**Greeter robot for shops: product brief**

**Who and why**
- We are a start-up with retailers waiting. A wheeled humanoid robot drives up to visitors, looks at them, bows, speaks and points the way.
- The first three go into shops within five months; after that we build 20 a year.

**What it does**
- Meets children and seated adults: eyes 850 to 1,100 mm above the floor.
- Bows its head 25 degrees, also while it looks aside.
- Points ahead, out sideways at shoulder height, and upward, with either arm. Each hand carries 0.2 kg hung on it.
- Reacts to touch on head, arms and chest.
- Moves off in any direction at 0.6 m/s or more, without turning first.

**Limits**
- Turns on the spot, arms down, in a 700 mm circle.
- At most 1.6 m high and 42 kg: two people lift it into a van.
- Runs 2 hours at 110 W on 12 V.

**Where it works**
- Dry, level shop floors, with mat edges up to 5 mm. An attendant is always in the room.

**Must fit**
- Our 3D laser scanner: 85 mm across, 144 mm high, 1 kg, four M4 threads on a 68 mm circle. It needs a steady, all-round view over the robot's head.
- Our chargers: 10 A, up to 14.7 V, three-pin XLR plug. The software keeps running while charging.
- The shop's cotton staff T-shirt, size S.

**Safety**
- Emergency stop on the robot to ISO 13850, and one for the attendant at a distance.
- A stop halts the base within 0.4 m and leaves the software running.

**Cost and making**
- Build cost up to €15,000 without the 3D scanner.
- The maker is a small sheet-metal and machining workshop with two fitters. No dedicated tool may cost more than €2,000.

**Design reasoning**

**What the brief loads**

A child's height, a 700 mm circle and a scanner above the head make a tall robot on a small base. Tipping therefore governs the layout, and strength mostly follows. I plan for 38 kg, with the centre of mass estimated 363 mm up and 7 mm behind the middle.

The arms only gesture. With one held out, the shoulder carries a 1.4 kg upper arm at 0.09 m, a 0.4 kg forearm at 0.27 m and 0.2 kg at 0.4 m: 9.81 × (0.126 + 0.108 + 0.08) = 3.1 N m.

**Moving off sideways on a small footprint**

Two driven wheels with castors must turn before they can go sideways, so the base gets omni wheels, 116 mm across. Three would always touch the floor. Their inner rollers stand 163 mm from the centre, which puts the edge of the support triangle only 82 mm out; with an edge at the back, the robot would tip at 9.81 × (82 − 7)/363 = 2.0 m/s². Four on the diagonals put that edge 115 mm out and give 2.9 m/s². I take four and limit acceleration to 1 m/s².

Four wheels on a rigid base lift one off at a mat edge. The rear pair therefore hangs on a rocker with 2 degrees of swing each way. A 5 mm edge under one wheel needs 5/230, or 1.25 degrees. Two sprung plungers, preloaded to about 130 N and bearing 105 mm from the pivot, hold the axle square up to about 14 N m, so the robot doesn't wobble on a flat floor.

Each gearmotor gives 1.5 N m rated, or 26 N at the rim. Four at 45 degrees push with 4 × 26 × 0.71 = 74 N straight ahead; along a diagonal only two push, with 52 N. Accelerating takes 38 N and rolling perhaps 11 N; for seconds the drivers allow nearly double the push. At 900 degrees/s the robot would reach 1.3 m/s ahead and 0.9 m/s along a diagonal; the controller holds 0.7 m/s.

**A heavy battery, on purpose**

Two hours at 110 W is 220 Wh. A sealed lead battery of 12 V and 28 Ah holds 336 Wh, but at this current gives only about 70% of it, 235 Wh, and 188 Wh once aged to 80%. It takes about 33 Ah to last. Lithium iron phosphate would save about 5.5 kg, but it costs more, and the weight lies only 182 mm up. Without it, the backward push that tips the robot at the shoulders falls from about 54 to 45 N. Lead serves both cost and stability. The battery stands in a tray on the 6 mm base plate, and slides out to the front with tray and straps.

**Where the 3D scanner goes**

On the head, 1 kg would swing with every nod and spoil the steady view. It goes on a mast behind the back, a stock 30 × 2 mm aluminium tube clamped at the base and at 615 mm. The scanner stands from 1,300 to 1,444 mm, over a crown at 1,080 mm. A 31 N pull at the mast's top tips the robot. That bends the tube by 31 × 0.66 = 20 N m, or 18 MPa on its 1,155 mm³, where 6061-T6 bears 240, so the mast isn't the weak link.

**Fifteen servo axes without custom gearboxes**

Purpose-built joints would break the budget. Three sizes of bought servo cover everything: four large (8 N m rated, 32 at stall), seven medium (2.8 and 11) and four micro for the eyes.

- Shoulder pitch and roll need 3.1 N m of 8, of which they are allowed 5.
- Arm twist and elbow need about 0.8 N m of 2.8.
- Neck pitch and roll carry at most 1.8 kg at 0.1 m, 1.8 N m of 2.8. Neck yaw lifts nothing.

A servo's output alone would carry the arm's overhang and leave no way through for the wires. At shoulder pitch, arm twist and neck yaw, the servo therefore turns a hollow steel shaft in two ball bearings, and the leads run inside. An outstretched arm puts about 4.3 N m on the shoulder's pair, whose centres are 13 mm apart: about 330 N each, far below the 2,300 N or so that a 20 × 32 × 7 bearing holds. The chest servos hang on their shafts, and the shelf follows them in wide holes and slots, so nothing is forced into line.

Elbow, shoulder roll, neck pitch and neck roll sit in U-shaped yokes, with the servo's horn on one side and a small flanged bearing on the other. The shoulder yokes are steel, because the large servo's stall torque twists their 3 mm web; the elbow yokes are aluminium.

Screw-head stops about 5 degrees past the ranges of shoulder pitch and neck yaw, and teeth at the arm twist, keep a visitor from winding up the leads.

**Frame and skin at 20 a year**

The frame is laser-cut and bent aluminium, with milled or turned blocks where bearings sit. Two 30 × 60 mm box columns carry the chest. Their 4 mm wall takes M4 threads directly, so covers, boards and gussets need no nuts there.

Moulds for the covers would break both the tooling limit and the date. The covers are sintered in nylon powder and painted; those of the trunk reach the columns with deep bosses. The trunk is split at 628 mm to fit the printer. The skirt, 420 mm across, is too large to print cheaply; it is vacuum formed in ABS over half a simple bell and trimmed into a front half and two rear quarters. The quarters come off sideways past the mast.

The T-shirt is slit up the back and closed by two tabs. It goes on from the front over the arms, and the slit leaves room for the mast bracket and air outlet.

**A stop that leaves the software awake**

The wheel, arm and neck motors hang on a supply of their own behind two relays in series. The button on the mast and the attendant's radio stop both open them, and the second relay then lays a brake resistor across the drives. Computer, sensors, eye servos and most of the boards' logic run from a 9 to 18 V converter, which a stop or a charger leaves on. Rated loads add up to 39 A, or just over 40 A when the battery is low. That is too much for the 40 A fuse at its terminal. Wheels and arms seldom need their rated current together, but the controllers must cap the sum, which they don't yet.

The button sits in a printed yellow box on the mast's rear face, 760 mm up. It is too deep for the tube, and between the back and the mast a hand would have only about 95 mm. Two M3 screws in the mast's wall hold the box. The lead is soldered on at the bench, and runs down the mast and under the skirt's hem.

**Leads through moving joints**

Arm leads are fine-stranded and tied so that shoulder pitch and roll each have a length of their own; twist and elbow share one. USB and power climb the columns. The left side's data leads cross above the deck, clear of the battery's way out.

**Building and mending it**

The fitters build four wheel units on their axles, bolt them in pairs to two beams and hang the beams under the base plate, then add battery, deck and columns. The chest is built on the bench and bolted on. Arms, neck, head, covers, mast and shirt follow, and leads are laid as each stage is built. With its plugs and screws out and the left floor scanner off, the wheel board's tray slides out sideways.

**Check against the brief**

- Eye height: met, 963 mm.
- Bow of 25 degrees while looking aside: met, up to 30 degrees; at 25 the controller holds the roll within 10 degrees, by estimate, to be measured. Fully bowed and turned far, the chin would reach the shoulder, so the controller keeps them apart.
- Pointing: met; pitch to 150 degrees, roll to 100.
- 0.2 kg on each hand: met on torque.
- Touch: met on places, with 11 sensors; sensing through 9 mm of air, cover and shirt at the chest is to be tested.
- Speed in any direction: met, 0.7 m/s.
- Turning circle: met as drawn, about 655 mm, set by the stop button; with the wheels further out it comes to about 675 mm, to be measured.
- Height and mass: met as drawn, 1,444 mm and 38 kg; the wider base and larger battery may add 4 kg at most, and are to be weighed.
- Two hours at 110 W: not shown on a new battery, missed on an aged one; a larger one must be fitted in, and tested aged.
- Mat edges of 5 mm: met for wheel contact, arms down: the rocker takes 17 N m, and the front wheels' load gives 20. Climbing is missed along a diagonal: on its 15 mm rollers the leading wheel needs about 260 N, and gets 52, or nearly 100 for seconds. It takes larger rollers, or a controller that meets edges straight ahead, to be tested.
- Scanner: its fit and clear view are met; how steady the mast stands while driving is to be tested.
- Charger: met on plug, voltage and current. Many 28 Ah lead batteries allow only about 8.4 A, so the parts list asks for one that takes 10 A.
- T-shirt: met as drawn (960 mm round the hem), though it has to be slit and hemmed; the shop's own is to be tried on.
- ISO 13850: met on the easy reach that the standard wants; to be tested, and its circuit must be shown to reach performance level c. The button's head stands 327 − 243 = 84 mm behind the mast, with nothing in a hand's way.
- Stop within 0.4 m: to be tested; I expect 0.3 m.
- Software through stop and charge: met.
- Build cost, tool limit, date and 20 a year: not costed; quotes and a schedule are due before release. Bought servos, lead battery, printed covers and plain forming tools serve them.

These weak spots remain. A backward push of about 54 N at the shoulders (less with both arms swung back) tips the robot, which is a reason for the attendant but no cure. A steady forward push of 38 × 9.81 × (115 + 7)/760 = 60 N on the stop button (less with both arms held ahead) does so too. Standing up to a push is thus missed. The wheels must go 130 mm further out, under covers because they leave the skirt's shelter, and the low scanners must move out to see past them: it then takes 38 × 9.81 × (207 − 7)/750 = 99 N, and 58 N instead of 31 at the mast's top. The base grows heavier, and the circle to about 675 mm, with 10 mm allowed for the covers. It has no parking brake, and after a stop the arms sink against their gears. Both stay open: brakes must be added, unless tests show creep and sinking to be harmless. Elbows and the underside of the head are open to fingers, so those servos are limited to rated torque; 2.8 N m is still 56 N at 50 mm, and that needs testing. Soft gaiters must close both gaps, at some cost in torque. The shoulders could press a hand against the trunk with 32 N m, so their servos are limited to 5 N m. The arm needs 3.1, but 5 N m is still 100 N at 50 mm, and that needs testing too. The robot isn't sealed against water.

For the wider base, the axle beams, covers, leads and the scanners' places have still to be worked out; for the gaiters, their shape and the torque they cost. The model that follows has neither. Both hold up its release, as do the battery, the rollers, a push until the robot tips and a measured squeeze on a finger.

design.py (build123d, millimetres) builds the pieces and their assembly, and ends with product, the parts list, where each made piece names the folder of its shop programs. Part 1 of 5:

FILE: design.py
"""It faces -y; +x is its left."""

import math
from bisect import bisect
from functools import cache
from itertools import accumulate

from build123d import *


X, Y, Z = Vector(1, 0, 0), Vector(0, 1, 0), Vector(0, 0, 1)
SIDES = {1: "left", -1: "right"}
AXES = (0, 90, 180, 270)
DIAGONALS = (45, 135, 225, 315)
PITCH = {2: 0.4, 3: 0.5, 4: 0.7, 5: 0.8, 6: 1}
THREAD_DEEP = {3: 8, 4: 10, 5: 12, 6: 14}
CLEAR = {2: 2.4, 3: 3.4, 4: 4.5, 5: 5.5, 6: 6.6}
BEND_R = {2: 2.5, 3: 4, 5: 6}
SHEET, THIN, STOUT, PLATE = 3, 2, 5, 6
WALL, SEAM = 2.5, 0.6  # covers, and the gap between two of them
LEAD_IN, EDGE_BREAK = 0.4, 0.5
TIGHT, FIRM = 0.02, 0.01  # under size for dowel holes and P9 keyways; over size for k5 bearing seats
SLIP = 0.02  # over size for H7 bearing bores
CLINCH_HOLE = 5.4  # for M4 self-clinching nuts
PILOT = 2.3  # for 2.9 thread-forming screws
MOUNT, MOUNT_H = 12.5, 3.5  # cable tie mounts

POSE = {1: dict(pitch=30, roll=19, twist=40, elbow=42), -1: dict(pitch=13, roll=13, twist=28, elbow=52)}
ARM_RANGE = dict(pitch=(-45, 150), roll=(10, 100), twist=(-80, 80), elbow=(0, 110))
NECK_YAW = 80  # each way
SHOULDER_X, SHOULDER_Z = 160, 750
UPPER_ARM, FOREARM, WRIST_GAP = 185, 110, 4
NECK_PITCH_Z, NECK_ROLL_Z, NECK_ROLL_Y = 883, 908, 51
EYE_X, EYE_Y, EYE_Z = 45, -75, 963

# Wheel units; radii count from the middle of the robot
WHEEL_ANGLES = (-45, -135, 45, 135)
WHEEL_NAMES = ("front left wheel", "front right wheel", "rear left wheel", "rear right wheel")
WHEEL_D, WHEEL_W, WHEEL_OUT, ROLLERS, ROLLER_D, ROLLER_L = 116, 36, 190, 10, 15, 19
AXLE_Z = WHEEL_D / 2
BLOCK, BLOCK_IN, ACCESS_D, ACCESS_AT = 50, 100, 18, 14
BLOCK_SCREWS = [(y, z) for y in (-19, 19) for z in (22, 42)]
MOTOR_D, MOTOR_L, MOTOR_FLANGE, MOTOR_HOLES = 42, 76, 4, 40
AXLE_D, AXLE_STUB, AXLE_START, AXLE_COLLAR, AXLE_END = 12, 8, 15, 28, 89.5
WHEEL_FACE = WHEEL_OUT - BLOCK_IN
ROLLER_R = (WHEEL_D - ROLLER_D) / 2
MOTOR_SOCKET = -40
WHEEL_KEY = dict(shaft=AXLE_D, wide=4, long=20, at=63, deep=2.5, hub=1.8)  # DIN 6885 A, with its depths in shaft and hub
STUB_KEY = dict(shaft=AXLE_STUB, wide=3, long=10, at=20.3, deep=1.8, hub=1.4)  # DIN 6885 A
MOTOR_KEY, KEY_PLAY = STUB_KEY | dict(at=8.5), 0.1
AXLE_KEYWAYS = WHEEL_KEY, STUB_KEY | dict(long=STUB_KEY["long"] + 4, at=STUB_KEY["at"] - 2)  # the stub's runs out at its end
COUPLING_D, COUPLING_L, COUPLING_AT = 25, 22, 3.5
B6001, B6804, B6902, MF126 = (12, 28, 8, 17.1), (20, 32, 7, 23.8), (15, 28, 7, 19.2), (6, 12, 4, 8.2)  # bore, outside, width, inner ring
RING_T, RING_GROOVE, RING_D = 1.2, 1.3, {28: 29.4, 32: 33.7}  # DIN 472 grooves between the bearings
COLLAR_D, SPACER_BORE, BEARING_GAP = 16, 12.2, BLOCK - AXLE_COLLAR - 2 * B6001[2]

# Base
BEAM_Z = AXLE_Z + BLOCK / 2
BASE_Z, BASE_AXIS, BASE_DIAGONAL = 112, 160, 150
BASE_TOP = BASE_Z + PLATE
BEAM_GAP = BASE_Z - BEAM_Z - PLATE
SPACER_X, SPACER_Y = 30, (76, 110)
BEAM_SPACERS = [(x, y) for x in (-SPACER_X, SPACER_X) for y in SPACER_Y]
ROCKER_Y, ROCKER_Z, ROCKER_L, ROCKER_W, ROCKER_H, ROCKER_SCREW, LUG_T = 88, 100, 36, 40, 20, 13, 12
LUG_Y = [ROCKER_Y + k * (ROCKER_L / 2 + 1.1 + LUG_T / 2) for k in (-1, 1)]
ROCKER_PIN = LUG_Y[1] - LUG_Y[0] + LUG_T
ROCKER_FOOT, LUG_TOP, LUG_SEAT, LUG_SINK = BEAM_Z + PLATE - ROCKER_Z, BASE_Z - ROCKER_Z, 15, 8
PIVOT_D, BUSH_D, PIN_R, CLIP_D, CLIP_GROOVE, CLIP_AT = 8, 10, 3.98, 6, 0.8, ROCKER_PIN + 0.1
PLUNGERS = {k: (k * 93, 93) for k in SIDES}
PLUNGER_D, PLUNGER_FOOT, PLUNGER_FOOT_T, PLUNGER_BORE, PLUNGER_SINK, PLUNGER_STROKE = 16, 24, 3.5, 6.2, 10.5, 3.7
GUIDE_D, GUIDE_L, GUIDE_THREAD = 6, 12, 5
SPRING_D, SPRING_WIRE, SPRING_COILS, SPRING_FREE, SPRING_L = 23, 2.5, 3, 28, BEAM_GAP - PLUNGER_FOOT_T  # 15 N/mm, 130 N as fitted
ROCKER_SWING = 2  # degrees each way
SCANNER_R, SCANNER, SCANNER_H, SCANNER_HOLES = 185, 50, 70, 40
SCANNER_FOOT = [(147, -20), (147, 20)]
BASE_WAYS, BASE_WAY_D = [(124, 0), (-45, 128), (-124, 0)], 24  # cable holes
BATTERY = (166, 175, 125)
STRAP_Y, STRAP_W, STRAP_SCREW = 42, 25, 99
PAD_T, PAD_SQUEEZE, BATTERY_EASE = 8, 2.5, 1.5
TERMINALS = [(k * 66, 73) for k in SIDES]
FUSE_STUD, RING_LUG = (26, 0, 11), 1
HOOD_X, HOOD_Y, HOOD_H, HOOD_SCREWS = (-78, 106), (58, 87), 23, (-40, 40)  # the cover over the battery's terminals
STRAP_TOP = PAD_T - PAD_SQUEEZE + THIN  # above the battery
PAN, PAN_SCREWS = (180, 86, 24), (190, 66)  # the cover that carries the wheel board
PAN_FLOOR, PAN_BAY, PAN_BAY_H, PAN_BOSS = 54, 68, 14, 8  # half its floor, where the plug bays begin, its depth there, and its bosses
POSTS = [(x, y) for x in (-130, 130) for y in (-45, 45)]
POST_D = 16
GUARD_H, GUARD_FOOT = 80, [(136, -35), (136, 35)]
BOX_Z = 162
BOX_SCREWS = (-18, 18)
BOX_PORTS = {"net": (20, 20, 19), "power": (20, 0, 19), "scanner": (20, -43, 0)}
SWITCH_TABS = [(0, 0), (10, 0)]
CHARGE_HOLE, CHARGE_SCREWS = 24, [(12, 9.5), (-12, -9.5)]  # D-size cut-out for an XLR socket
SWITCH_AT, CHARGE_AT = (52, 166), (18, 170)  # across the rear left guard, and height
DECK_Z, DECK_T, DECK_R = 274, PLATE, 186
DECK_TOP = DECK_Z + DECK_T
POST_L = DECK_Z - BASE_TOP
DECK_WAYS, DECK_WAY_D = [(k * 122, y) for k in SIDES for y in (-90, 90)], 44  # cable holes
COMPUTER, COMPUTER_Y, HUB, HUB_X, HUB_SCREW = (116, 112, 48), -96, (26, 112, 20), -109, 61
VESA = 75
FAN_X, FAN, FAN_H, FAN_WAY, FAN_HOLES = 128, 60, 15, 57, 50
COMPUTER_PORTS = {name: (x, COMPUTER[1] / 2, z) for name, x, z in (("power", 0, 10), ("monitor", 19, 10), ("chest", -19, 31), ("head", 0, 31), ("sound", 19, 31))}
COMPUTER_PORTS |= {name: (-COMPUTER[0] / 2, y, 26) for name, y in (("hub", -12), ("net", -34))}
HUB_PORTS = {name: (0, 12 * k, HUB[2]) for k, name in enumerate(("computer", "corner", "front", "wheels", "left", "right", "rear", "camera", "power"), -4)}
SKIRT_SCREWS = {"Skirt half": (205, 232, 308, 335), "Left skirt quarter": (25, 70), "Right skirt quarter": (110, 155)}  # angles
SKIRT_ANGLES = [angle for angles in SKIRT_SCREWS.values() for angle in angles]
SKIRT_SCREW_Z, SKIRT_FOOT, SKIRT_EASE = 248, (164, 178), 0.2
SKIRT_OVER = 0.05  # the formed sheet runs this much over its nominal wall

# Column and chest
COLUMN_X, COLUMN_W, COLUMN_D, COLUMN_WALL, COLUMN_TOP = 45, 30, 60, 4, 722
FOOT_HOLES, TOP_HOLES = [(80, y) for y in (-60, 0, 60)], [(80, y) for y in (-25, 25)]
GUSSET_H, GUSSET_SCREWS = 62, [(-15, 24), (15, 24), (0, 52)]
SHELF_Z, SHELF_SCREWS = 727, [(y, 712) for y in (-30, 30)]
SHELL_SCREW_Z = dict(chest=(705,), belly=(545,), waist=(465,))
CHEST_SEAM_Z = 628  # the body covers are split to fit the printer
STAY_Z, STAY_SCREW_Z = 612, (575, 595)
PANEL_Y, PANEL_Z, PANEL_SCREW_Z = 80, 645, (610, 680)
STOP_Y, STOP_Z, STOP_HOLE = 300, 760, 16.2
STOP_D, STOP_COLLAR, STOP_COLLAR_H, STOP_HEAD, STOP_HEAD_H, STOP_RISE, STOP_TRAVEL = 16, 20, 5, 30, 14, 27, 4
STOP_PANEL, STOP_NUT, STOP_NUT_H, STOP_BODY, STOP_DEEP, STOP_BLOCK_W, STOP_BLOCK_L, STOP_TAB = 2, 20, 4, 9.5, 28, 8.8, 17.8, (2.8, 0.5, 6)
STOP_TABS = [(i * STOP_BLOCK_W / 2, j * (STOP_BLOCK_L / 2 - 0.8 * STOP_TAB[0])) for i in (-1, 1) for j in (-1, 1)]
CHEST_BEVEL = 23
SPEAKER, SPEAKER_HOLES = 52, 42
TOUCH = (24, 16, 7)
COLUMN_UNITS = {"Supply converter": (1, 400, (94, 60, 30)), "Stop receiver": (1, 520, (100, 56, 26)), "Brake resistor": (-1, 455, (140, 40, 20))}  # side, height, size
UNIT_LUG, LONG_STANDOFF = 10, PANEL_Y - COLUMN_D // 2
P_CLIP_BORE, P_CLIP_T, P_CLIP_W, P_CLIP_REACH, P_CLIP_Y = 3.6, 0.9, 9, 11, 38  # holds the neck's leads level with the crank's window
P_CLIP_EYE = (P_CLIP_REACH, 0, P_CLIP_T - P_CLIP_BORE / 2)

# Mast
MAST_Y, MAST_D, MAST_WALL, MAST_TOP = 228, 30, 2, 1290
CLAMP_T, CLAMP_W, CLAMP_HOLES, CLAMP_CAMERA, CLAMP_SCREW, CLAMP_LUG = 12, 44, (77, 95), 34, 28, 10
CLAMP_BORE, CLAMP_SLIT, MAST_SOCKET, MAST_HEAD_BORE = MAST_D + 0.1, 3, MAST_D + 0.3, 24
CAMERA_CLAMP_Z, MAST_HEAD_Z, LIDAR_Z = 1135, 1235, 1300
LIDAR_D, LIDAR_H, LIDAR_PCD = 85, 144, 68
STOP_BOX, STOP_BOX_WALL, STOP_BOX_LAP, STOP_BOX_EAR, STOP_BOX_SCREWS = 36, 5, 8, 50, (28, 42)  # the ear and its screws stand above the button
MAST_HEAD_H, MAST_HEAD_D, MAST_SET_SCREWS = LIDAR_Z - MAST_HEAD_Z, 50, (12, 40)

# Bus servos: the output's axis is z, the case hangs under z = 0 with its near end at +x
LARGE = dict(name="Large servo", long=72, wide=40, high=45, near=20, m=4, rows=(12, -44), across=12, amps=2.1)
MEDIUM = dict(name="Medium servo", long=52, wide=32, high=36, near=16, m=3, rows=(8, -18, -30), across=8.5, amps=1)  # amps at rated torque; four times as much at stall
TORQUE = {"Large servo": (8, 32), "Medium servo": (2.8, 11)}  # N m, rated and at stall
TWIST_ROWS = (8, -30)
FAR_ROWS = (-18, -30)
HORN_D, HORN_H, HORN_PCD, HORN_SCREWS, IDLER_GAP = 34, 6, 28, (60, 120, 240, 300), 1
FLOOR_HOLES = [(x, y) for x in (2, -24) for y in (-10, 10)]
BUS_SOCKET, BUS_RECESS = (10, 16.2, 8.9), 3  # for JST VH 4: depth, width and height, and how far its mouth lies inside the case
CRANK_D, CRANK_RIM, CRANK_BASE, CRANK_LEG, CRANK_H, CRANK_CHORD = 38, 1.2, 3, 10, 17, 9
CRANK_SEAT, CRANK_SINK, LEG_SCREWS, BASE_SCREWS = 11.5, 6, (-30, 30), (90, 150, 210, 270)
CRANK_CHAMFER, BORE_ROUND = 0.8, 1  # on the edges that the leads pass
CRANK_CLOCK = 60  # a shoulder's crank stands one flat round from the arm, so that at mid-range its window faces the tie on the shelf
TWIST_CLOCK = 30  # likewise a twist crank and the tie on the spar; its shaft stands a quarter turn round in the yoke
SET_SCREW_Z = (CRANK_LEG + CRANK_H) / 2
HEX_L, HEX_PLAY = CRANK_H - CRANK_LEG + 0.5, 0.1
STAGE = HORN_H + CRANK_H + 3  # from the servo's case to the first bearing
FLOAT, SHELF_LIFT, WASHERS = {3: 4.4, 4: 5.8}, 2, {3: (9, 3.2, 1), 4: (12, 4.3, 1.6)}  # wide holes and slots, which let the servos follow their shafts
FLANGE_D, FLANGE_T, FLANGE_PCD, SPIGOT_D = 34, 5, 27, 16
HOUSING_L, HOUSING_D, HOUSING_FLANGE, HOUSING_PCD, HOUSING_SCREWS = 20, 37, 60, 49, (30, 150, 210, 330)
SUNK_HEAD, COUNTERSINK = 8.96, 9.2  # ISO 10642 M4
# End stops, about 5 degrees past the ranges: screw heads on the backs of the yokes meet screw heads on the housings, or teeth on the upper arm's spars
END_STOP_PCD, END_STOP_PAST, END_STOP_EAR = 43, 5, 12
PITCH_STOPS, YAW_STOPS = (60, 300), (60, 120)  # angles on a housing's screw circle
HOUSING_STOPS = sorted({*PITCH_STOPS, *YAW_STOPS})
PITCH_STRIKERS, YAW_STRIKERS = {k: 90 - k * sum(ARM_RANGE["pitch"]) / 2 for k in SIDES}, (43, 137)  # angles on a yoke's web
TWIST_STRIKERS = {k: 90 + 90 * k for k in SIDES}
TOOTH_W, TOOTH_H = 10, 5
TWIST_L, TWIST_W, TWIST_SCREW = 18, 36, 13.2
BIG = dict(bearing=B6804, long=HOUSING_L, bore=12, flats=17, spacer=22, groove=(19, 1.3))  # grooves for DIN 471 circlips
SMALL = dict(bearing=B6902, long=TWIST_L, bore=10, flats=13, spacer=18, groove=(14.3, 1.1))
SHOULDER_REACH, ELBOW_REACH, NECK_REACH = 45, 36, 65  # a yoke's axis to the back of its web
IDLER_R, IDLER_BORE, HORN_PILOT, YOKE_PILOT, NECK_BAR_W = 12, MF126[1] - TIGHT / 2, 8.2, SPIGOT_D + 0.5, 40
PITCH_SERVO_X = SHOULDER_X - SHOULDER_REACH - FLANGE_T - 1 - HOUSING_L - STAGE
YAW_SERVO_Z = SHELF_Z + SHEET + MEDIUM["high"]
CHEST_X, CHEST_TOP = (case + STAGE + HOUSING_L - FLANGE_T for case in (PITCH_SERVO_X, YAW_SERVO_Z))
TWIST_SERVO_Z = -UPPER_ARM + ELBOW_REACH + FLANGE_T + 1 + TWIST_L + STAGE
TWIST_BLOCK_Z = TWIST_SERVO_Z - STAGE - TWIST_L / 2
PACKER_T = (LARGE["wide"] - MEDIUM["wide"]) / 2
CAP_SCREW, SLEEVE_SCREW = 27, 53  # along a yoke's legs
ARM_SHELL_SCREWS = (-57, -113)

# Forearm and hand
STEM_D, STEM_IN, STEM_CROSS, STEM_THREAD = 12, 20, 12, 10
STEM_COLLAR, DOWEL_D, DOWEL_L, DOWEL_X = 28, 4, 20, 9.5  # ISO 2338 m6 dowel
DOWEL_TIGHT, DOWEL_FREE = DOWEL_D - TIGHT, DOWEL_D + 0.1
WRIST_D = 46
WRIST_Z = -FOREARM + WALL + 0.5
STEM_OUT = WRIST_Z + FOREARM + WRIST_GAP
STEM_L = STEM_OUT + STEM_IN
HAND_SEAT = 9
LID_SEAT = 7
LID_Y, LID_TOP = -16, -48
LID_PAD = (-24, -82)  # seat of the touch sensor
LID_SCREWS = [(x, z) for x in (-19, 19) for z in (-56, -97)]
FOREARM_SCREWS, FOREARM_TIE = (-44, -62), (-16.5, 18.5, -53)

# Head and eyes
HEAD_PLATE_Z = NECK_ROLL_Z + ELBOW_REACH
HEAD_TOP = HEAD_PLATE_Z + SHEET
HEAD_SEAM_X, HEAD_SIDE_X, CROWN_SEAM_Z = 88, 106, 1052
JAW = [(-90, 862), (-30, 892), (-30, 862)]  # the face's lower edge rises to a step at the side seam
EAR_D, EAR_H, EAR_Y, EAR_Z, EAR_PORT = 112, 13, 5, 966, 30
HEAD_FLANGE_X, HEAD_TAB_Y, HEAD_WAY_Y = 86, -53, -2
FACE_SCREWS = [(k * x, 928) for k in (-1, 1) for x in (57, 66)]
SIDE_SCREWS = [(32, 984), (32, 962)]
HEAD_FLANGE_Y, MIC_Y, MIC_Z = 21, 11, EAR_Z + EAR_PORT
EYE_R, EYE_WALL, EYE_OPENING, IRIS_D = 26, 2, 45, 28
EYE_CORNER_D, EYE_CORNER_OUT = 36, 30  # a bore, so many degrees outward, leaves a land on the socket's outer rim
EYE_ARM, EYE_ROD, BALL_UP = 12, 50, 5
MICRO_EARS, MICRO_HORN = (-19.2, 8.6), 15
BRACKET_SCREWS = [(28.5, EYE_ROD - 11), (28.5, EYE_ROD + 22)]
GIMBAL_FLOOR, GIMBAL_W, EYE_BORE, EYE_GAP, BRACKET_T = 7.5, 40, 3.25, 1.3, 5.5
HEAD_PADS = {"crown": (0, 1074), "left head": (56, 1060), "right head": (-56, 1060)}  # seats of the touch sensors

# Boards: length, width, and the pitches of their four screws
BOARD_T, BOARD_R, BOARD_HOLE, STANDOFF = 1.6, 2, 3.2, 8
BOARDS = {"Power board": (160, 86, 150, 76), "Wheel board": (170, 76, 160, 66), "Servo board": (134, 60, 90, 50), "Head board": (110, 56, 100, 46)}
POWER_Y, SERVO_BOARD_Z, HEAD_BOARD_Y = 117, 655, 44
SOCKETS = {  # where they stand on each board; they are numbered J1, J2 and so on in this order
    "Power board": {"battery": (61, -21), "switch": (47, 21), "wheels": (-68, -7), "servos": (-46, -7), "computer": (-65, 9), "hub": (-74, 18), "scanner": (-62, 26),
                    "charger": (67, 10), "stop": (-22, 28), "fan": (62, 27), "usb": (16, 28), "converter": (5, -0.5), "brake": (-12, -1), "senses": (-14, 37), "radio": (6, 37)},
    "Wheel board": {"supply": (-71, 0), "usb": (78, 0), **dict(zip(WHEEL_NAMES, ((76, 19), (-76, 19), (76, -19), (-76, -19))))},
    "Servo board": {"supply": (-22, -23), "usb": (4, -25), "sound": (33, -25), "speaker": (59, -8), "senses": (-60, -23),
                    "left arm": (-57, 23), "left shoulder": (-32, 23), "neck yaw": (-14, 23), "neck": (14, 23), "right shoulder": (32, 23), "right arm": (57, 23)},
    "Head board": {"bus": (32, 22), "usb": (1, -23), "left camera": (38, -23), "right camera": (-38, -23), "left microphone": (50, -11), "right microphone": (-50, -11),
                   "left touch": (49, 6), "right touch": (-49, 6), "crown touch": (-34, 22), "left pan": (13, -24), "left tilt": (24, -24), "right tilt": (-13, -24),
                   "right pan": (-24, -24)}}
ARM_AMPS, HEAD_AMPS, MOTOR_AMPS, LOGIC_AMPS = LARGE["amps"] + 2 * MEDIUM["amps"], 0.7, 4.2, 0.1
OUTLETS = {name: (name.upper().replace(" ", "_") + "_12V", "NECK_BUS" if "neck" in name else "ARM_BUS", amps)  # of the servo board: motor supply, signal, rated amps
           for name, amps in {"left arm": ARM_AMPS, "left shoulder": LARGE["amps"], "neck yaw": MEDIUM["amps"], "neck": 2 * MEDIUM["amps"],
                              "right shoulder": LARGE["amps"], "right arm": ARM_AMPS}.items()}
STEADY_LOADS = {"computer": 3, "hub": 1.5, "scanner": 1, "fan": 0.1, "senses": HEAD_AMPS + len(OUTLETS) * LOGIC_AMPS, "radio": 0.1}  # behind the converter
LOADS = {"wheels": 4 * MOTOR_AMPS, "servos": sum(amps for *_, amps in OUTLETS.values()), **STEADY_LOADS}  # of the power board
CONVERTER_AMPS, BRAKE_AMPS = 8.2, 10  # drawn from a battery at 11 V; made by the wheels when the robot is pushed at 1.3 m/s

# Skins. A row: where along the body, from and to one way across, from and to the other way, fullness (2 is an ellipse), depth of folds
HEAD_HALF = [(0, -108, 108, 830, 1080, 2.35, 0), (24, -106, 107, 831, 1079, 2.35, 0), (46, -100, 103, 836, 1074, 2.3, 0), (70, -86, 95, 851, 1064, 2.25, 0),
             (HEAD_SEAM_X, -70, 84, 869, 1052, 2.2, 0), (98, -61, 73, 887, 1040, 2.1, 0), (HEAD_SIDE_X, -52, 62, 909, 1023, 2, 0)]
CHEST_ROWS = [(z, -w, w, -d, d, n, 0) for z, w, d, n in [(505, 102, 92, 2.6), (560, 104, 95, 2.9), (640, 109, 99, 3.4), (720, 111, 99, 4),
                                                         (770, 111, 90, 4), (797, 106, 76, 3.6), (816, 93, 61, 2.9), (827, 70, 50.6, 2.3)]]
WAIST_ROWS = [(z, -w, w, -d, d, n, 0) for z, w, d, n in [(411, 123, 123, 2), (435, 111, 107, 2.1), (465, 104, 96, 2.4), (499, 102, 92, 2.6)]]
ARM_ROWS = [(z, -w, w, -d, d, n, 0) for z, w, d, n in [(-144, 32.5, 32.5, 2.1), (-126, 34, 39, 2.5), (-104, 35, 45, 3), (-66, 35, 45, 3.2), (-46, 35, 41, 3.2)]]
CAP_ROWS = [(x, -r, r, -r, r, n, 0) for x, r, n in [(-44, 39, 3.4), (-15, 39, 3.2), (8, 39, 3), (22, 35, 2.8), (32, 26, 2.5), (37, 14, 2.2)]]
CAP_RIM, CAP_RIM_R = [(-50, -23), (10, -21), (18, -4), (26, -4), (26, 9), (13, 28), (24, 33), (24, 45), (-50, 45)], 3  # from the front; it clears the rolling arm
FOREARM_ROWS = [(z, -w, w, f, b, n, 0) for z, w, f, b, n in [(-FOREARM, 30, -27, 28, 3.2), (-70, 31, -29, 29, 3.4), (-20, 32, -29, 30, 3.8), (24, 32, -29, 29, 4)]]
WRIST_RIM = [(z - FOREARM, -31, 31, -28, 29, 3.2, 0) for z in (0, 2, 4)]  # a low bead round the end of the forearm
FIST_ROWS = [(0, -24, 24, -22, 25, 2.6, 0), (14, -29, 29, -31, 28, 2.8, 0), (34, -31, 31, -38, 23, 3.2, 0), (54, -30, 30, -36, 14, 3.2, 0),
             (68, -27, 27, -27, 10, 3, 0), (75, -20, 20, -16, 5, 2.6, 0), (77, -11, 11, -9, 0, 2.2, 0)]
FINGER_ROWS = [(z, -w, w, f, b, n, 0) for z, w, f, b, n in [(8, 13, 6, 20, 2.2), (32, 25, 2, 29, 3), (62, 26, 9, 31, 3.4), (85, 23, 9, 27, 3.4),
                                                             (97, 21, 6, 22, 3.2), (105, 19, 4, 16, 2.8), (108, 15, 6, 11, 2.4)]]
CREASE, CREASE_W = ((3, 42), (5, 90)), 7  # between thumb and fingers
PALM_TOP = 48  # where the palm ends on the fingers' side of the crease
SKIRT_R, SKIRT_LOW, SKIRT_HEM, SKIRT_KNEE, SKIRT_TOP, SKIRT_NECK, SKIRT_LEAN, SKIRT_ARCH = 212, 140, 188, 275, 410, 124, 3, 147
FLAP_T, FLAP_IN, FLAP_TOP, FLAP_SCREW_Z, FLAP_SCREWS = 2, WALL + 0.1, 212, 200, (-25, 25)
NECK_D, NECK_LOW, NECK_TOP = 75, 816, 868
CLOTH, SHIRT_SEAM_X, SHIRT_SLIT, ARMPIT_Z = 1, 130, 24, 680
SLIT_EDGE = [(150, 275), (90, 410), (42, 500), (SHIRT_SLIT, 600), (SHIRT_SLIT, 712), (13, 740), (13, 840)]  # x and z, from the hem up through the collar
SHIRT_TAB, SHIRT_TABS = (50, 14), [(102, 745, 5), (62, 819, 48)]  # y, z and lean of the two tabs across the slit
SHIRT_ROWS = [(z, -w, w, -f, b, n, folds) for z, w, f, b, n, folds in [
    (281, 205.2, 205.2, 205.2, 2, 0), (296, 203.2, 203.2, 203.2, 2, 0), (310, 200, 200, 200, 2, 0),  # the hem lies on the skirt
    (345, 189, 189, 189, 2, 1), (380, 172, 168, 166, 2.05, 2), (415, 158, 145, 138, 2.2, 3),
    (470, 152, 125, 114, 2.5, 3), (540, 147, 113, 106, 2.8, 2), (590, 138, 109, 105, 3, 1), (640, 133, 107, 105, 3, 0), (685, 131.5, 106, 105, 3, 0),
    (745, 139, 102, 102, 3, 0), (785, 141, 90, 90, 3, 0), (806, 134, 75, 75, 3, 0), (819, 110, 62, 62, 2.8, 0), (828, 70, 51, 51, 2.3, 0), (834, 44, 43, 43, 2, 0)]]
SLEEVE_TOP = [(28, 82, 198, -54, 54, 2.5, 0), (47, 82, 175, -44, 44, 2.3, 0), (57, 88, 148, -30, 30, 2.1, 0), (62, 98, 126, -14, 14, 2, 0)]
SLEEVE_ROWS = {1: [(-152, 160, 272, -92, 30, 3.2, 1), (-108, 146, 254, -82, 36, 3.3, 1), (-66, 132, 234, -73, 44, 3.4, 0), (-35, 110, 221, -64, 51, 3.1, 0),
                   (0, 90, 209, -59, 56, 2.6, 0), *SLEEVE_TOP],
               -1: [(-166, 142, 246, -34, 76, 2.7, 1), (-112, 137, 233, -42, 70, 2.9, 1), (-66, 132.5, 221, -50, 63, 2.9, 0), (-35, 110, 214, -55, 60, 2.7, 0),
                    (0, 90, 208, -57, 58, 2.6, 0), *SLEEVE_TOP]}
COLLAR_Z, HEM_W, HEM_T = 827, 20, 0.7
SLEEVE_LEAN = {1: 15, -1: 4}


# ---------------------------------------------------------------- features

def frame(origin, z=Z, x=X):
    return Plane(origin, x_dir=x, z_dir=z).location


def circle_of(d, angles, z=0):
    return [Vector(d / 2, 0, z).rotate(Axis.Z, a) for a in angles]


def grid_of(a, b, z=0):
    return [Vector(i * a / 2, j * b / 2, z) for i in (-1, 1) for j in (-1, 1)]


def spot(place, *point):
    """A point of a placed piece, in the frame that it is placed in."""
    return (place * Pos(*point)).position


def heading(place, way):
    return spot(place, *way) - place.position


def rounds(way, spots, d, length, mode=Mode.ADD):
    """Cylinders that start at the spots and run along way."""
    with Locations(*[Plane(p, z_dir=way) for p in spots]):
        Cylinder(d / 2, length, align=(Align.CENTER, Align.CENTER, Align.MIN), mode=mode)


def holes(way, spots, d, depth):
    rounds(way, spots, d, depth, Mode.SUBTRACT)


def tapped(way, spots, m, depth=None):
    """Blind threads, with the tap drill three pitches deeper."""
    depth = depth or THREAD_DEEP[m]
    holes(way, spots, m, depth)
    holes(way, spots, m - PITCH[m], depth + 3 * PITCH[m])


def slab(xs, ys, zs, mode=Mode.ADD):
    """A box from and to along each axis."""
    with Locations((sum(xs) / 2, sum(ys) / 2, sum(zs) / 2)):
        Box(*(abs(b - a) for a, b in (xs, ys, zs)), mode=mode)


def outline(corners, r=0, plane=Plane.XY):
    """A polygon with rounded corners, facing the way of its plane."""
    turn = sum(a[0] * b[1] - a[1] * b[0] for a, b in zip(corners, [*corners[1:], corners[0]]))
    with BuildSketch(plane) as sketch:
        Polygon(*(corners if turn > 0 else corners[::-1]), align=None)
        if r:
            fillet(sketch.vertices(), r)
    return sketch.sketch


def both_sides(half):
    return [*half, *[(-u, v) for u, v in half[::-1]]]


def turned(corners):
    """The half section (radius, z) of a turned piece."""
    return outline(corners, plane=Plane.XZ)


def folded(middle, t, plane):
    """The section of a bent sheet, from the corners of its middle line."""
    with BuildSketch(plane) as sketch:
        with BuildLine():
            FilletPolyline(*middle, radius=BEND_R[t] + t / 2)
        trace(line_width=t)
    return sketch.sketch


def even(rows, count):
    """Rows at even steps, on curves that pass through the given ones and never overshoot them."""
    steps = [math.hypot(b[0] - a[0], max(abs(v - u) for u, v in zip(a[1:5], b[1:5]))) for a, b in zip(rows, rows[1:])]
    rates = [[(v - u) / h for u, v in zip(a, b)] for a, b, h in zip(rows, rows[1:], steps)]
    slopes = [rates[0], *([2 * p * q / (p + q) if p * q > 0 else 0 for p, q in zip(a, b)] for a, b in zip(rates, rates[1:])), rates[-1]]
    out = []
    for i in range(count):
        s, k = i * sum(steps) / (count - 1), 0
        while k < len(steps) - 1 and s > steps[k]:
            s, k = s - steps[k], k + 1
        t, h = s / steps[k], steps[k]
        out.append([(1 + 2 * t) * (1 - t) ** 2 * a + t * (1 - t) ** 2 * h * p + t * t * (3 - 2 * t) * b + t * t * (t - 1) * h * q
                    for a, b, p, q in zip(rows[k], rows[k + 1], slopes[k], slopes[k + 1])])
    return out


def hoop_of(z, x0, x1, y0, y1, n, folds, count, widest):
    """A superellipse in two halves, with nine soft folds round it where it is cloth."""
    edges, mid = [], (y0 + y1) / 2 if widest is None else widest
    for side in (1, -1):
        fine = []
        for k in range(401):
            t = k * math.pi / 400
            u, v = abs(math.sin(t)) ** (2 / n) * (0 < k < 400), math.copysign(abs(math.cos(t)) ** (2 / n), math.cos(t))
            fine.append(Vector(-side * u * (x1 - x0) / 2, side * v * (y1 - mid if side * v > 0 else mid - y0), 0))
        run = [0, *accumulate((b - a).length for a, b in zip(fine, fine[1:]))]
        marks = [(bisect(run, s := run[-1] * k / count) - 1, s) for k in range(1, count)]
        points = [fine[0], *(fine[i] + (fine[i + 1] - fine[i]) * ((s - run[i]) / (run[i + 1] - run[i])) for i, s in marks), fine[-1]]
        points = [p + p.normalized() * (side * folds * math.cos(9 * math.pi * k / count)) + Vector((x0 + x1) / 2, mid, z) for k, p in enumerate(points)]
        edges.append(Edge.make_spline(points, [X * (k * side * run[-1] / count) for k in (-1, 1)], parameters=list(range(count + 1)), scale=False))
    return Wire(edges)


def skin(rows, wall=0, ends=(0, 0), count=14, steps=20, widest=None):
    """A smooth body along z through rows. With a wall it is the room inside, whose two ends lie in by ends (out, if negative)."""
    rows = even(rows, steps)
    near = [(rows[max(k - 1, 0)], rows[min(k + 1, steps - 1)]) for k in range(steps)]
    rows = [[r[0], *(r[i] + wall * math.hypot(1, (b[i] - a[i]) / (b[0] - a[0])) * (1 if i % 2 else -1) for i in range(1, 5)), *r[5:]] for r, (a, b) in zip(rows, near)]
    if any(ends):
        def at(z):
            k = min(max(bisect([r[0] for r in rows], z), 1), steps - 1)
            return [a + (b - a) * (z - rows[k - 1][0]) / (rows[k][0] - rows[k - 1][0]) for a, b in zip(rows[k - 1], rows[k])]
        low, high = rows[0][0] + ends[0], rows[-1][0] - ends[1]
        rows = even([at(low), *(r for r in rows[1:-1] if low + 0.3 < r[0] < high - 0.3), at(high)], steps)
    return Solid.make_loft([hoop_of(*r, count, widest) for r in rows])


def largest(part):
    return max(part.solids(), key=lambda s: s.volume)


def span(servo):
    """The width between the legs of the servo's yoke."""
    return servo["high"] + HORN_H + IDLER_GAP


def in_yoke(servo):
    """The servo's place, from the middle of its yoke."""
    return Pos(0, 0, span(servo) / 2 - HORN_H)


def side_holes(servo, side, rows=None, out=0):
    middle = HORN_H - span(servo) / 2
    return [Vector(x, side * (servo["wide"] / 2 + out), middle + k * servo["across"]) for x in rows or servo["rows"] for k in (-1, 1)]


def wheel_place(angle):
    """A wheel unit: z runs outward from the motor's flange, x is up."""
    return Rot(0, 0, angle) * frame((BLOCK_IN, 0, AXLE_Z), X, Z)


def pitch_servo_place(side):
    return Rot(0, 0, 90 - 90 * side) * frame((PITCH_SERVO_X, 0, SHOULDER_Z), X, -Y)


def socket_ref(board, socket):
    return f"J{list(SOCKETS[board]).index(socket) + 1}"


def board_holes(name, z=0):
    return [spot(BOARD_PLACES[name], *p) for p in grid_of(*BOARDS[name][2:], z)]


CHARGE_SOCKET = frame((BASE_DIAGONAL, *CHARGE_AT), X, Z)
YAW_SERVO = frame((0, 0, YAW_SERVO_Z), Z, Y)
TWIST_SERVO = frame((0, 0, TWIST_SERVO_Z), -Z, -Y)
ROLL_SERVO = frame((0, 0, 0), Y, Z) * in_yoke(LARGE)
ELBOW_SERVO = frame((0, 0, 0), X, Z) * in_yoke(MEDIUM)
NECK_YOKE = frame((0, 0, NECK_PITCH_Z), X, -Z)
NOD_SERVO = NECK_YOKE * in_yoke(MEDIUM)
TILT_SERVO = frame((0, NECK_ROLL_Y, NECK_ROLL_Z), Y, X) * in_yoke(MEDIUM)
BOARD_PLACES = {"Power board": frame((0, POWER_Y, DECK_TOP + STANDOFF)), "Wheel board": frame((0, 0, BASE_Z - STANDOFF), -Z),
                "Servo board": frame((0, COLUMN_D / 2 + STANDOFF, SERVO_BOARD_Z), Y, -X), "Head board": frame((0, HEAD_BOARD_Y, HEAD_TOP + STANDOFF))}


# ---------------------------------------------------------------- skin

HEAD_ROWS = [*[(-r[0], *r[1:]) for r in HEAD_HALF[:0:-1]], *HEAD_HALF]


@cache
def head_body(wall=0):
    return Plane.YZ * skin(HEAD_ROWS, wall, (wall, wall), steps=24)


@cache
def head_shell():
    with BuildPart() as shell:
        add(head_body())
        add(head_body(WALL), mode=Mode.SUBTRACT)
        opening = [(-120, 800), (-120, 866), (-72, 866), (-38, 882), (36, 882), (70, 868), (120, 868), (120, 800)]
        extrude(outline(opening, plane=Plane.YZ), amount=HEAD_SIDE_X + 1, both=True, mode=Mode.SUBTRACT)
    return shell.part


def face_zone(gap, mode):
    zone = [(-130, 800), (gap, 800), (gap, CROWN_SEAM_Z - gap), (130, CROWN_SEAM_Z - gap), (130, 1100), (-130, 1100)]
    extrude(outline(zone, plane=Plane.YZ), amount=HEAD_SEAM_X + gap, both=True, mode=mode)


def make_face_shell():
    with BuildPart() as bosses:
        rounds(-Y, [(x, HEAD_TAB_Y, z) for x, z in FACE_SCREWS], 10, 50)
        for x, z in HEAD_PADS.values():
            slab((x - 10, x + 10), (-14, 14), (z, 1090))
        add(head_body(WALL / 2), mode=Mode.INTERSECT)
    with BuildPart() as face:
        add(head_shell())
        face_zone(-SEAM / 2, Mode.INTERSECT)
        extrude(outline(JAW, plane=Plane.YZ), amount=HEAD_SIDE_X, both=True, mode=Mode.SUBTRACT)
        add(bosses.part)
        holes(-Y, [(x, HEAD_TAB_Y, z) for x, z in FACE_SCREWS], PILOT, 12)
        for side in SIDES:
            with Locations(Pos(side * EYE_X, EYE_Y, EYE_Z) * Rot(0, 0, side * 14) * Rot(90, 0, 0)):
                Sphere(EYE_R + EYE_GAP, mode=Mode.SUBTRACT)
                with Locations((0, 0, 22)):
                    Cone(EYE_OPENING / 2 - 9, EYE_OPENING / 2 + 9, 16, mode=Mode.SUBTRACT)
            holes((-Y).rotate(Axis.Z, side * EYE_CORNER_OUT), [eye_place(side).position], EYE_CORNER_D, EYE_R)
    return largest(face.part)


def make_rear_head_shell():
    with BuildPart() as rear:
        add(head_shell())
        face_zone(SEAM / 2, Mode.SUBTRACT)
        for side in SIDES:  # under the ears
            seats = [(side * HEAD_FLANGE_X, y, z) for y, z in SIDE_SCREWS]
            rounds(X * side, seats, 11, HEAD_SIDE_X - HEAD_FLANGE_X - 1)
            holes(X * side, seats, CLEAR[3], 30)
            holes(X * side, [Vector(p) + X * (side * SHEET) for p in seats], 7, 30)
            for d, end, mode in ((9, HEAD_SIDE_X - 1, Mode.ADD), (5, HEAD_SIDE_X, Mode.SUBTRACT)):  # sound duct from the ear to the microphone
                for x, y in ((HEAD_FLANGE_X + 1.3, MIC_Y), (end, EAR_Y)):
                    with BuildSketch(Plane.YZ.offset(side * x)), Locations((y, MIC_Z)):
                        Circle(d / 2)
                loft(mode=mode)
            holes(-X * side, [(side * HEAD_SIDE_X, EAR_Y, EAR_Z - 36)], 6.4, 4)
            rounds(-X * side, [(side * (HEAD_SIDE_X - 1), EAR_Y, EAR_Z)], 8, 9)
            holes(-X * side, [(side * HEAD_SIDE_X, EAR_Y, EAR_Z)], PILOT, 11)
    return largest(rear.part)


def make_ear():
    with BuildPart() as ear:
        with BuildSketch(Plane.XZ):
            with BuildLine():
                TangentArc((0, EAR_H), (EAR_D / 2, 2), tangent=(1, 0))
                Polyline((EAR_D / 2, 2), (EAR_D / 2, 0), (EAR_D / 2 - 4, 0), (EAR_D / 2 - 4, 1))
                TangentArc((0, EAR_H - WALL), (EAR_D / 2 - 4, 1), tangent=(1, 0))
                Line((0, EAR_H - WALL), (0, EAR_H))
            make_face()
        revolve(axis=Axis.Z)
        rounds(Z, [(0, 0, 0)], 10, EAR_H - 1)
        rounds(Z, [(-36, 0, -3)], 6, 9.5)  # locating peg
        rounds(Z, [(EAR_PORT, 0, 0)], 8, 8.4)  # carries the sound duct on
        holes(Z, [(0, 0, 0)], 3.2, EAR_H)
        holes(Z, [(0, 0, EAR_H - 3)], 6, 4)
        holes(Z, [(EAR_PORT, 0, 0), (-24, 0, 0)], 2.5, EAR_H)  # sound holes
    return ear.part


def make_eyeball():
    """Its front is -y; it tilts about x."""
    with BuildPart() as eye:
        with Locations(Rot(90, 0, 0)):
            Sphere(EYE_R + 4)
            Sphere(EYE_R - EYE_WALL, mode=Mode.SUBTRACT)
        slab((-40, 40), (-3.5, 40), (-40, 40), Mode.SUBTRACT)
        rounds(-Y, [(0, -17, 0)], 38, 10)
        for side in SIDES:  # pin bosses and the lug for the tilt rod
            rounds(X * side, [(side * (GIMBAL_W / 2 + 0.3), 0, 0)], 9, 7)
        extrude(outline([(-20, EYE_ARM - 4), (4, EYE_ARM - 4), (4, EYE_ARM + 4), (-5, 26), (-20, 26)], 2, Plane.YZ.offset(BALL_UP)), amount=5)
        with Locations(Rot(90, 0, 0) * Rot(0, 0, 225)):
            Sphere(EYE_R, mode=Mode.INTERSECT)
        holes(-Y, [(0, -19.5, 0)], IRIS_D + 0.4, 10)
        holes(-Y, [(0, -10, 0)], 14.4, 20)
        holes(X, [(-30, 0, 0)], EYE_BORE, 60)  # the two pins are bonded in
        holes(X, [(BALL_UP, 0, EYE_ARM)], 1.6, 5)
    return eye.part


def make_neck_sleeve():
    leg = span(MEDIUM) / 2 + SHEET
    with BuildPart() as sleeve:
        rounds(Z, [(0, 0, NECK_LOW)], NECK_D, NECK_TOP - NECK_LOW)
        holes(Z, [(0, 0, NECK_LOW)], NECK_D - 2 * WALL, NECK_TOP - NECK_LOW)
        fillet(sleeve.edges().filter_by(GeomType.CIRCLE), 0.8)
        for side in SIDES:  # under the collar
            seat = Vector(side * leg, 0, NECK_PITCH_Z - SLEEVE_SCREW)
            rounds(X * side, [seat], 11, NECK_D / 2 - leg - 1)
            holes(X * side, [seat], CLEAR[3], 20)
            holes(X * side, [seat + X * (side * SHEET)], 6.5, 20)
    return sleeve.part


def trunk_half(rows, closed, side, heights):
    """The front (-1) or back (1) half of a body cover, with deep bosses that reach the columns."""
    seats = [Vector(k * COLUMN_X, side * COLUMN_D / 2, z) for k in SIDES for z in heights]
    with BuildPart() as half:
        add(skin(rows))
        with BuildPart(mode=Mode.SUBTRACT):
            add(skin(rows, WALL, (-1, WALL if closed else -1)))
            holes(Y * side, seats, 15, 120)
        slab((-200, 200), (side * SEAM / 2, side * 200), (0, 1000), Mode.INTERSECT)
        holes(Y * side, seats, CLEAR[4], 10)
        holes(Y * side, [p + Y * (side * 4) for p in seats], 10, 120)
    return half.part


def chest_half(side):
    with BuildPart() as half:
        add(trunk_half(CHEST_ROWS, True, side, SHELL_SCREW_Z["chest"]))
        slab((-200, 200), (-200, 200), (CHEST_SEAM_Z, 1000), Mode.INTERSECT)
        holes(Z, [(0, 0, 800)], NECK_D + 5, 40)
        holes(X, [(-130, 0, SHOULDER_Z)], HOUSING_FLANGE + 4, 260)
    return half.part


def make_belly_shell():
    with BuildPart() as belly:
        add(trunk_half(CHEST_ROWS, True, -1, SHELL_SCREW_Z["belly"]))
        slab((-200, 200), (-200, 200), (0, CHEST_SEAM_Z - SEAM), Mode.INTERSECT)
        with BuildSketch(Plane.XZ), Locations((0, CHEST_SEAM_Z)):  # for the mast stay at the back; an air inlet in front
            RectangleRounded(46, 40, 3)
        extrude(amount=120, mode=Mode.SUBTRACT)
    return belly.part


def make_chest_shell():
    with BuildPart() as chest:
        add(chest_half(-1))
        with BuildSketch(Plane.XZ.offset(85)):  # speaker grille
            with Locations((0, PANEL_Z)), GridLocations(1, 7, 1, 4):
                SlotOverall(44, 4)
        extrude(amount=30, mode=Mode.SUBTRACT)
    return chest.part


def make_back_shell():
    with BuildPart() as back:
        add(chest_half(1))
        with BuildSketch(Plane.XZ.offset(-80)):
            with Locations((0, 656)), GridLocations(1, 8, 1, 6):  # air outlet, in the shirt's slit
                RectangleRounded(2 * SHIRT_SLIT - 2, 5.5, 2)
        extrude(amount=-40, mode=Mode.SUBTRACT)
    return back.part


def make_waist_shell():
    return trunk_half(WAIST_ROWS, False, -1, SHELL_SCREW_Z["waist"])


def skirt_radius(z):
    return SKIRT_R - (z - SKIRT_LOW) * math.tan(math.radians(SKIRT_LEAN))


def skirt_body(wall=0, past=0):
    """The bell: a cone that runs into an arc. With past it runs on at both ends, as its forming tool does."""
    up = Vector(-math.sin(math.radians(SKIRT_LEAN)), math.cos(math.radians(SKIRT_LEAN)))
    arc = Edge.make_tangent_arc((skirt_radius(SKIRT_KNEE), SKIRT_KNEE), up, (SKIRT_NECK, SKIRT_TOP))
    knee, top = (arc @ k + (arc % k).rotate(Axis.Z, 90) * wall for k in (0, 1))
    low, high = knee - up * (SKIRT_KNEE - SKIRT_LOW + past + 2), top + (arc % 1) * (past + 6)
    with BuildPart() as bell:
        with BuildSketch(Plane.XZ):
            with BuildLine():
                Polyline(top, high, (0, high.Y), (0, low.Y), low, knee)
                TangentArc(knee, top, tangent=up)
            make_face()
        revolve(axis=Axis.Z)
    return bell.part


def skirt_screw(angle, z=SKIRT_SCREW_Z):
    return Rot(0, 0, angle) * Pos(skirt_radius(z), 0, z) * Rot(0, 90 - SKIRT_LEAN, 0)


def skirt_seats(piece):
    """For the brackets, and under those at the sides for the flaps."""
    return [*map(skirt_screw, SKIRT_SCREWS[piece]), *(skirt_screw(a, FLAP_SCREW_Z) for a in SKIRT_SCREWS[piece] if (a + 90) % 180 - 90 in FLAP_SCREWS)]


def skirt_part(piece, xs, ys):
    with BuildPart() as skirt:
        add(skirt_body())
        add(skirt_body(WALL, 4), mode=Mode.SUBTRACT)
        slab(xs, ys, (SKIRT_HEM, SKIRT_TOP), Mode.INTERSECT)
        for seat in skirt_seats(piece):
            holes(heading(seat, -Z), [spot(seat, 0, 0, 2)], 5, 8)
    return skirt.part


def make_skirt_half():
    return skirt_part("Skirt half", (-250, 250), (-250, -SEAM / 2))


def make_skirt_quarter(side):
    """The back is parted behind the mast, so each side comes off sideways and lays the fuses open."""
    return skirt_part(f"{SIDES[side].title()} skirt quarter", (side * SEAM / 2, side * 250), (SEAM / 2, 250))


def make_side_flap():
    """Carries the skirt on down between the wheels, and backs its seam."""
    with BuildPart() as flap:
        add(skirt_body(FLAP_IN))
        add(skirt_body(FLAP_IN + FLAP_T, 4), mode=Mode.SUBTRACT)
        slab((100, 250), (-SKIRT_ARCH + 10, SKIRT_ARCH - 10), (SKIRT_LOW, FLAP_TOP), Mode.INTERSECT)
        for angle in FLAP_SCREWS:
            seat = skirt_screw(angle, FLAP_SCREW_Z)
            holes(heading(seat, -Z), [seat.position], 5, 8)
    return flap.part


def make_shoulder_cap():
    leg = span(LARGE) / 2 + SHEET
    with BuildPart() as cap:
        add(Plane.YZ * skin(CAP_ROWS))
        with BuildPart(mode=Mode.SUBTRACT):
            add(Plane.YZ * skin(CAP_ROWS, THIN, (-1, THIN)))
            for side in SIDES:
                holes(Y * side, [(-CAP_SCREW, side * leg, 0)], 11, 20)
        extrude(outline(CAP_RIM, CAP_RIM_R, Plane.XZ), amount=50, both=True, mode=Mode.INTERSECT)
        for side in SIDES:
            holes(Y * side, [(-CAP_SCREW, side * leg, 0)], CLEAR[3], 20)
            holes(Y * side, [(-CAP_SCREW, side * (leg + SHEET), 0)], 6.5, 20)
    return largest(cap.part)

def make_upper_arm_shell():
    seats = [Vector(LARGE["wide"] / 2 + SHEET, 0, z) for z in ARM_SHELL_SCREWS]
    with BuildPart() as shell:
        add(skin(ARM_ROWS))
        with BuildPart(mode=Mode.SUBTRACT):
            add(skin(ARM_ROWS, THIN, (-1, -1)))
            holes(X, seats, 11, 20)
        slab((SEAM / 2, 60), (-60, 60), (-200, 0), Mode.INTERSECT)
        holes(X, seats, CLEAR[3], 20)
        holes(X, [p + X * SHEET for p in seats], 6.5, 20)
    return shell.part


@cache
def forearm_shell():
    with BuildPart() as shell:
        add(skin(FOREARM_ROWS))
        add(skin(WRIST_RIM, steps=3))
        with BuildPart(mode=Mode.SUBTRACT):
            add(skin(FOREARM_ROWS, WALL, (WALL, -1)))
            slab((-9, 9), (-40, LID_PAD[0]), (LID_PAD[1] - 13, LID_PAD[1] + 13), Mode.SUBTRACT)
            for x, z in LID_SCREWS:
                slab((x - math.copysign(4, x), math.copysign(40, x)), (-40, LID_Y + 12), (z - 4.5, z + 4.5), Mode.SUBTRACT)
            holes(Y, [(0, MEDIUM["wide"] / 2 + STOUT, z) for z in FOREARM_SCREWS], 11, 20)
    return shell.part


def make_forearm_shell():
    seats = [Vector(0, MEDIUM["wide"] / 2 + STOUT, z) for z in FOREARM_SCREWS]
    with BuildPart() as shell:
        add(forearm_shell())
        with BuildSketch(Plane.YZ) as side_view:
            Polygon((LID_Y, -120), (40, -120), (40, -8), (14, 22), (LID_Y, 22), align=None)
            fillet(side_view.vertices().group_by(Axis.Y)[-1], 15)
        extrude(amount=40, both=True, mode=Mode.INTERSECT)
        with BuildSketch(Plane.XY.offset(-FOREARM - 1)):  # slot for the stem
            with Locations((0, -15)):
                SlotCenterToCenter(30, STEM_COLLAR + 1, rotation=90)
        extrude(amount=5, mode=Mode.SUBTRACT)
        holes(Y, [(x, LID_Y, z) for x, z in LID_SCREWS], 1.8, 9)
        holes(Y, seats, CLEAR[3], 20)
        holes(Y, [p + Y * SHEET for p in seats], 6.5, 20)
    return shell.part


def make_forearm_lid():
    with BuildPart() as lid:
        add(forearm_shell())
        slab((-40, 40), (-40, LID_Y), (-120, LID_TOP), Mode.INTERSECT)
        with BuildSketch(Plane.XZ.offset(-LID_Y + 4)):  # scallop at the wrist
            with Locations((0, -FOREARM)):
                Ellipse(16, 9)
        extrude(amount=20, mode=Mode.SUBTRACT)
        holes(-Y, [(x, LID_Y, z) for x, z in LID_SCREWS], 2.5, 20)
        holes(-Y, [(x, LID_Y - LID_SEAT, z) for x, z in LID_SCREWS], 4.8, 20)
    return lid.part


def make_hand():
    """A mitten whose broad thumb curls over its fingers; z runs from the wrist to the fingertips."""
    with BuildPart() as hand:
        add(skin(FIST_ROWS))
        with BuildPart(mode=Mode.SUBTRACT):  # hollow, round the stem's socket
            add(skin(FIST_ROWS[:5], 3, (-1, 3)))
            slab((-40, 40), (CREASE[0][0] - CREASE_W / 2 - 3, 40), (CREASE[0][1] - CREASE_W / 2 - 3, 80), Mode.SUBTRACT)
            holes(Z, [(0, 0, -2)], STEM_COLLAR, STEM_IN + 6)
            slab((-5.5, 5.5), (-50, 50), (-2, STEM_IN + 4), Mode.SUBTRACT)
        slab((-40, 40), (CREASE[0][0], 40), (PALM_TOP, 80), Mode.SUBTRACT)
        add(skin(FINGER_ROWS, count=8))
        with BuildSketch(Plane.YZ):
            SlotArc(Edge.make_line(*CREASE), CREASE_W)
        extrude(amount=40, both=True, mode=Mode.SUBTRACT)
        holes(Z, [(0, 0, 0)], STEM_D + 0.3, STEM_IN + 5)
        holes(Z, [(DOWEL_X, 0, 0)], DOWEL_D + 0.3, DOWEL_L - STOUT - STEM_OUT + 1)
        holes(Y, [(0, 0, STEM_CROSS)], CLEAR[3], 40)
        holes(Y, [(0, HAND_SEAT, STEM_CROSS)], 6.5, 40)
    return hand.part


@cache
def shirt_body(wall=0, past=0):
    return skin(SHIRT_ROWS, wall, (-past, -past / 4), count=36, steps=44)


@cache
def sleeve_body(side, wall=0, past=0):
    """It hangs from the shoulder's pitch axis, which is x."""
    return skin(SLEEVE_ROWS[side], wall, (-past, wall), count=27, steps=28, widest=0)


def hem(body, zs):
    """A band of doubled cloth."""
    with BuildPart() as band:
        add(body)
        slab((-300, 300), (-300, 300), zs, Mode.INTERSECT)
    return band.part


def make_shirt():
    """The trunk of a stock T-shirt as it hangs. Its back is slit and hemmed from the collar down, and lays the air outlet and the mast stay open."""
    with BuildPart() as shirt:
        add(shirt_body())
        for zs in ((0, SHIRT_ROWS[0][0] + HEM_W), (COLLAR_Z, 900)):
            add(hem(shirt_body(-HEM_T), zs))
        add(shirt_body(CLOTH, 1), mode=Mode.SUBTRACT)
        extrude(outline(both_sides(SLIT_EDGE), plane=Plane.XZ), amount=-250, mode=Mode.SUBTRACT)
        for side in SIDES:
            slab((side * SHIRT_SEAM_X, side * 250), (-250, 250), (ARMPIT_Z, 900), Mode.SUBTRACT)
    return largest(shirt.part)


def make_shirt_tab():
    """Sewn to one edge of the slit; hook-and-loop tape holds it to the other."""
    with BuildPart() as tab:
        with BuildSketch():
            RectangleRounded(*SHIRT_TAB, 3)
        extrude(amount=2 * CLOTH)
    return tab.part


@cache
def whole_sleeve(side):
    with BuildPart() as sleeve:
        add(sleeve_body(side))
        add(hem(sleeve_body(side, -HEM_T), (-200, SLEEVE_ROWS[side][0][0] + HEM_W)))
        add(sleeve_body(side, CLOTH, 1), mode=Mode.SUBTRACT)
    return sleeve.part


def make_sleeve(side, half):
    """Its front (-1) or its back (1)."""
    with BuildPart() as sleeve:
        add(whole_sleeve(side))
        slab((SHIRT_SEAM_X, 300), (0, 150 * side * half), (-200, 80), Mode.INTERSECT)
    return largest(sleeve.part)


# ---------------------------------------------------------------- base

def ring_grooves(bearing, start, long):
    """Where the two snap ring grooves of a bearing pair begin."""
    return start + bearing[2], start + long - bearing[2] - RING_GROOVE


def led_in_bore(d, long):
    r = d / 2
    revolve(turned([(0, 0), (r + LEAD_IN, 0), (r, LEAD_IN), (r, long - LEAD_IN), (r + LEAD_IN, long), (0, long)]), Axis.Z, mode=Mode.SUBTRACT)


def bearing_bore(bearing, start, long, over):
    """One bore for both bearings, with lead-ins and snap ring grooves."""
    led_in_bore(bearing[1] + over, start + long)
    holes(Z, [(0, 0, z) for z in ring_grooves(bearing, start, long)], RING_D[bearing[1]], RING_GROOVE)


def key_shape(key, play=0, tight=0, mode=Mode.ADD):
    """A round-ended key in a shaft along z, or its keyway."""
    with BuildSketch(Plane.YZ.offset(key["shaft"] / 2 - key["deep"])) as plan, Locations((0, key["at"])):
        SlotOverall(key["long"] + play, key["wide"] - tight, rotation=90)
    extrude(plan.sketch, amount=key["wide"], mode=mode)


def hub_keyway(key, zs):
    """DIN 6885, D10 wide for a key of h9."""
    half = key["wide"] / 2 + SLIP
    slab((0, key["shaft"] / 2 + key["hub"]), (-half, half), zs, Mode.SUBTRACT)


def make_wheel_block():
    with BuildPart() as block:
        with BuildSketch():
            Rectangle(BLOCK, BLOCK)
        extrude(amount=BLOCK)
        bearing_bore(B6001, AXLE_COLLAR, BLOCK - AXLE_COLLAR, SLIP)
        tapped(Z, grid_of(MOTOR_HOLES, MOTOR_HOLES), 4)
        tapped(-X, [(BLOCK / 2, y, z) for y, z in BLOCK_SCREWS], 5)
        holes(X, [(-BLOCK / 2, 0, ACCESS_AT)], ACCESS_D, BLOCK / 2)  # way in to the coupling's clamp screws
    return block.part


def axle_profile():
    stub, seat, hub, collar = AXLE_STUB / 2, (AXLE_D + FIRM) / 2, (AXLE_D - TIGHT) / 2, COLLAR_D / 2
    return [(stub - 0.5, AXLE_START), (stub, AXLE_START + 0.5), (stub, AXLE_COLLAR - 2), (collar, AXLE_COLLAR - 2), (collar, AXLE_COLLAR),
            (seat, AXLE_COLLAR), (seat, BLOCK - 0.5), (hub, BLOCK), (hub, AXLE_END - 0.5), (hub - 0.5, AXLE_END)]


def make_bearing_spacer():
    """Carries the pull of the wheel's screw from inner ring to inner ring, past the balls."""
    with BuildPart() as spacer:
        rounds(Z, [(0, 0, 0)], COLLAR_D, BEARING_GAP)
        holes(Z, [(0, 0, 0)], SPACER_BORE, BEARING_GAP)
    return spacer.part


def make_wheel_axle():
    with BuildPart() as axle:
        revolve(turned([(0, AXLE_START), *axle_profile(), (0, AXLE_END)]), Axis.Z)
        for keyway in AXLE_KEYWAYS:
            key_shape(keyway, KEY_PLAY, TIGHT, Mode.SUBTRACT)
        tapped(-Z, [(0, 0, AXLE_END)], 5)
    return axle.part


def block_screws(angles, z):
    return [Vector(p.X, p.Y, z) for a in angles for p in (spot(wheel_place(a), 0, *s) for s in BLOCK_SCREWS)]


def make_axle_beam():
    with BuildPart() as beam:
        extrude(outline(both_sides([(88, 54), (123, 88), (88, 123)]), 4, Plane.XY.offset(BEAM_Z)), amount=PLATE)
        holes(Z, block_screws(WHEEL_ANGLES[2:], BEAM_Z), CLEAR[5], PLATE)
        holes(Z, [(x, y, BEAM_Z) for x, y in BEAM_SPACERS], CLEAR[6], PLATE)
        holes(Z, [(k * ROCKER_SCREW, ROCKER_Y, BEAM_Z) for k in SIDES], CLEAR[5], PLATE)
    return beam.part


def make_beam_spacer():
    with BuildPart() as spacer:
        rounds(Z, [(0, 0, 0)], POST_D, BEAM_GAP)
        chamfer(spacer.edges().filter_by(GeomType.CIRCLE), 0.5)
        holes(Z, [(0, 0, 0)], CLEAR[6], BEAM_GAP)
    return spacer.part


def make_rocker_block():
    with BuildPart() as block:
        slab((-ROCKER_W / 2, ROCKER_W / 2), (ROCKER_FOOT, ROCKER_FOOT + ROCKER_H), (0, ROCKER_L))
        led_in_bore(BUSH_D, ROCKER_L)
        tapped(Y, [(k * ROCKER_SCREW, ROCKER_FOOT, ROCKER_L / 2) for k in SIDES], 5)
    return block.part


def make_rocker_lug():
    with BuildPart() as lug:
        slab((-ROCKER_W / 2, ROCKER_W / 2), (LUG_TOP - ROCKER_H, LUG_TOP), (0, LUG_T))
        led_in_bore(PIVOT_D, LUG_T)
        holes(-Y, [(k * ROCKER_SCREW, LUG_TOP, LUG_T / 2) for k in SIDES], CLEAR[4], ROCKER_H)
        holes(-Y, [(k * ROCKER_SCREW, LUG_TOP - LUG_SEAT, LUG_T / 2) for k in SIDES], LUG_SINK, ROCKER_H)
    return lug.part


def rocker_pin_profile():
    return [(5.5, -3), (6, -2.5), (6, 0), (PIN_R, 0), (PIN_R, ROCKER_PIN + 3), (PIN_R - 0.8, ROCKER_PIN + 3.8)]
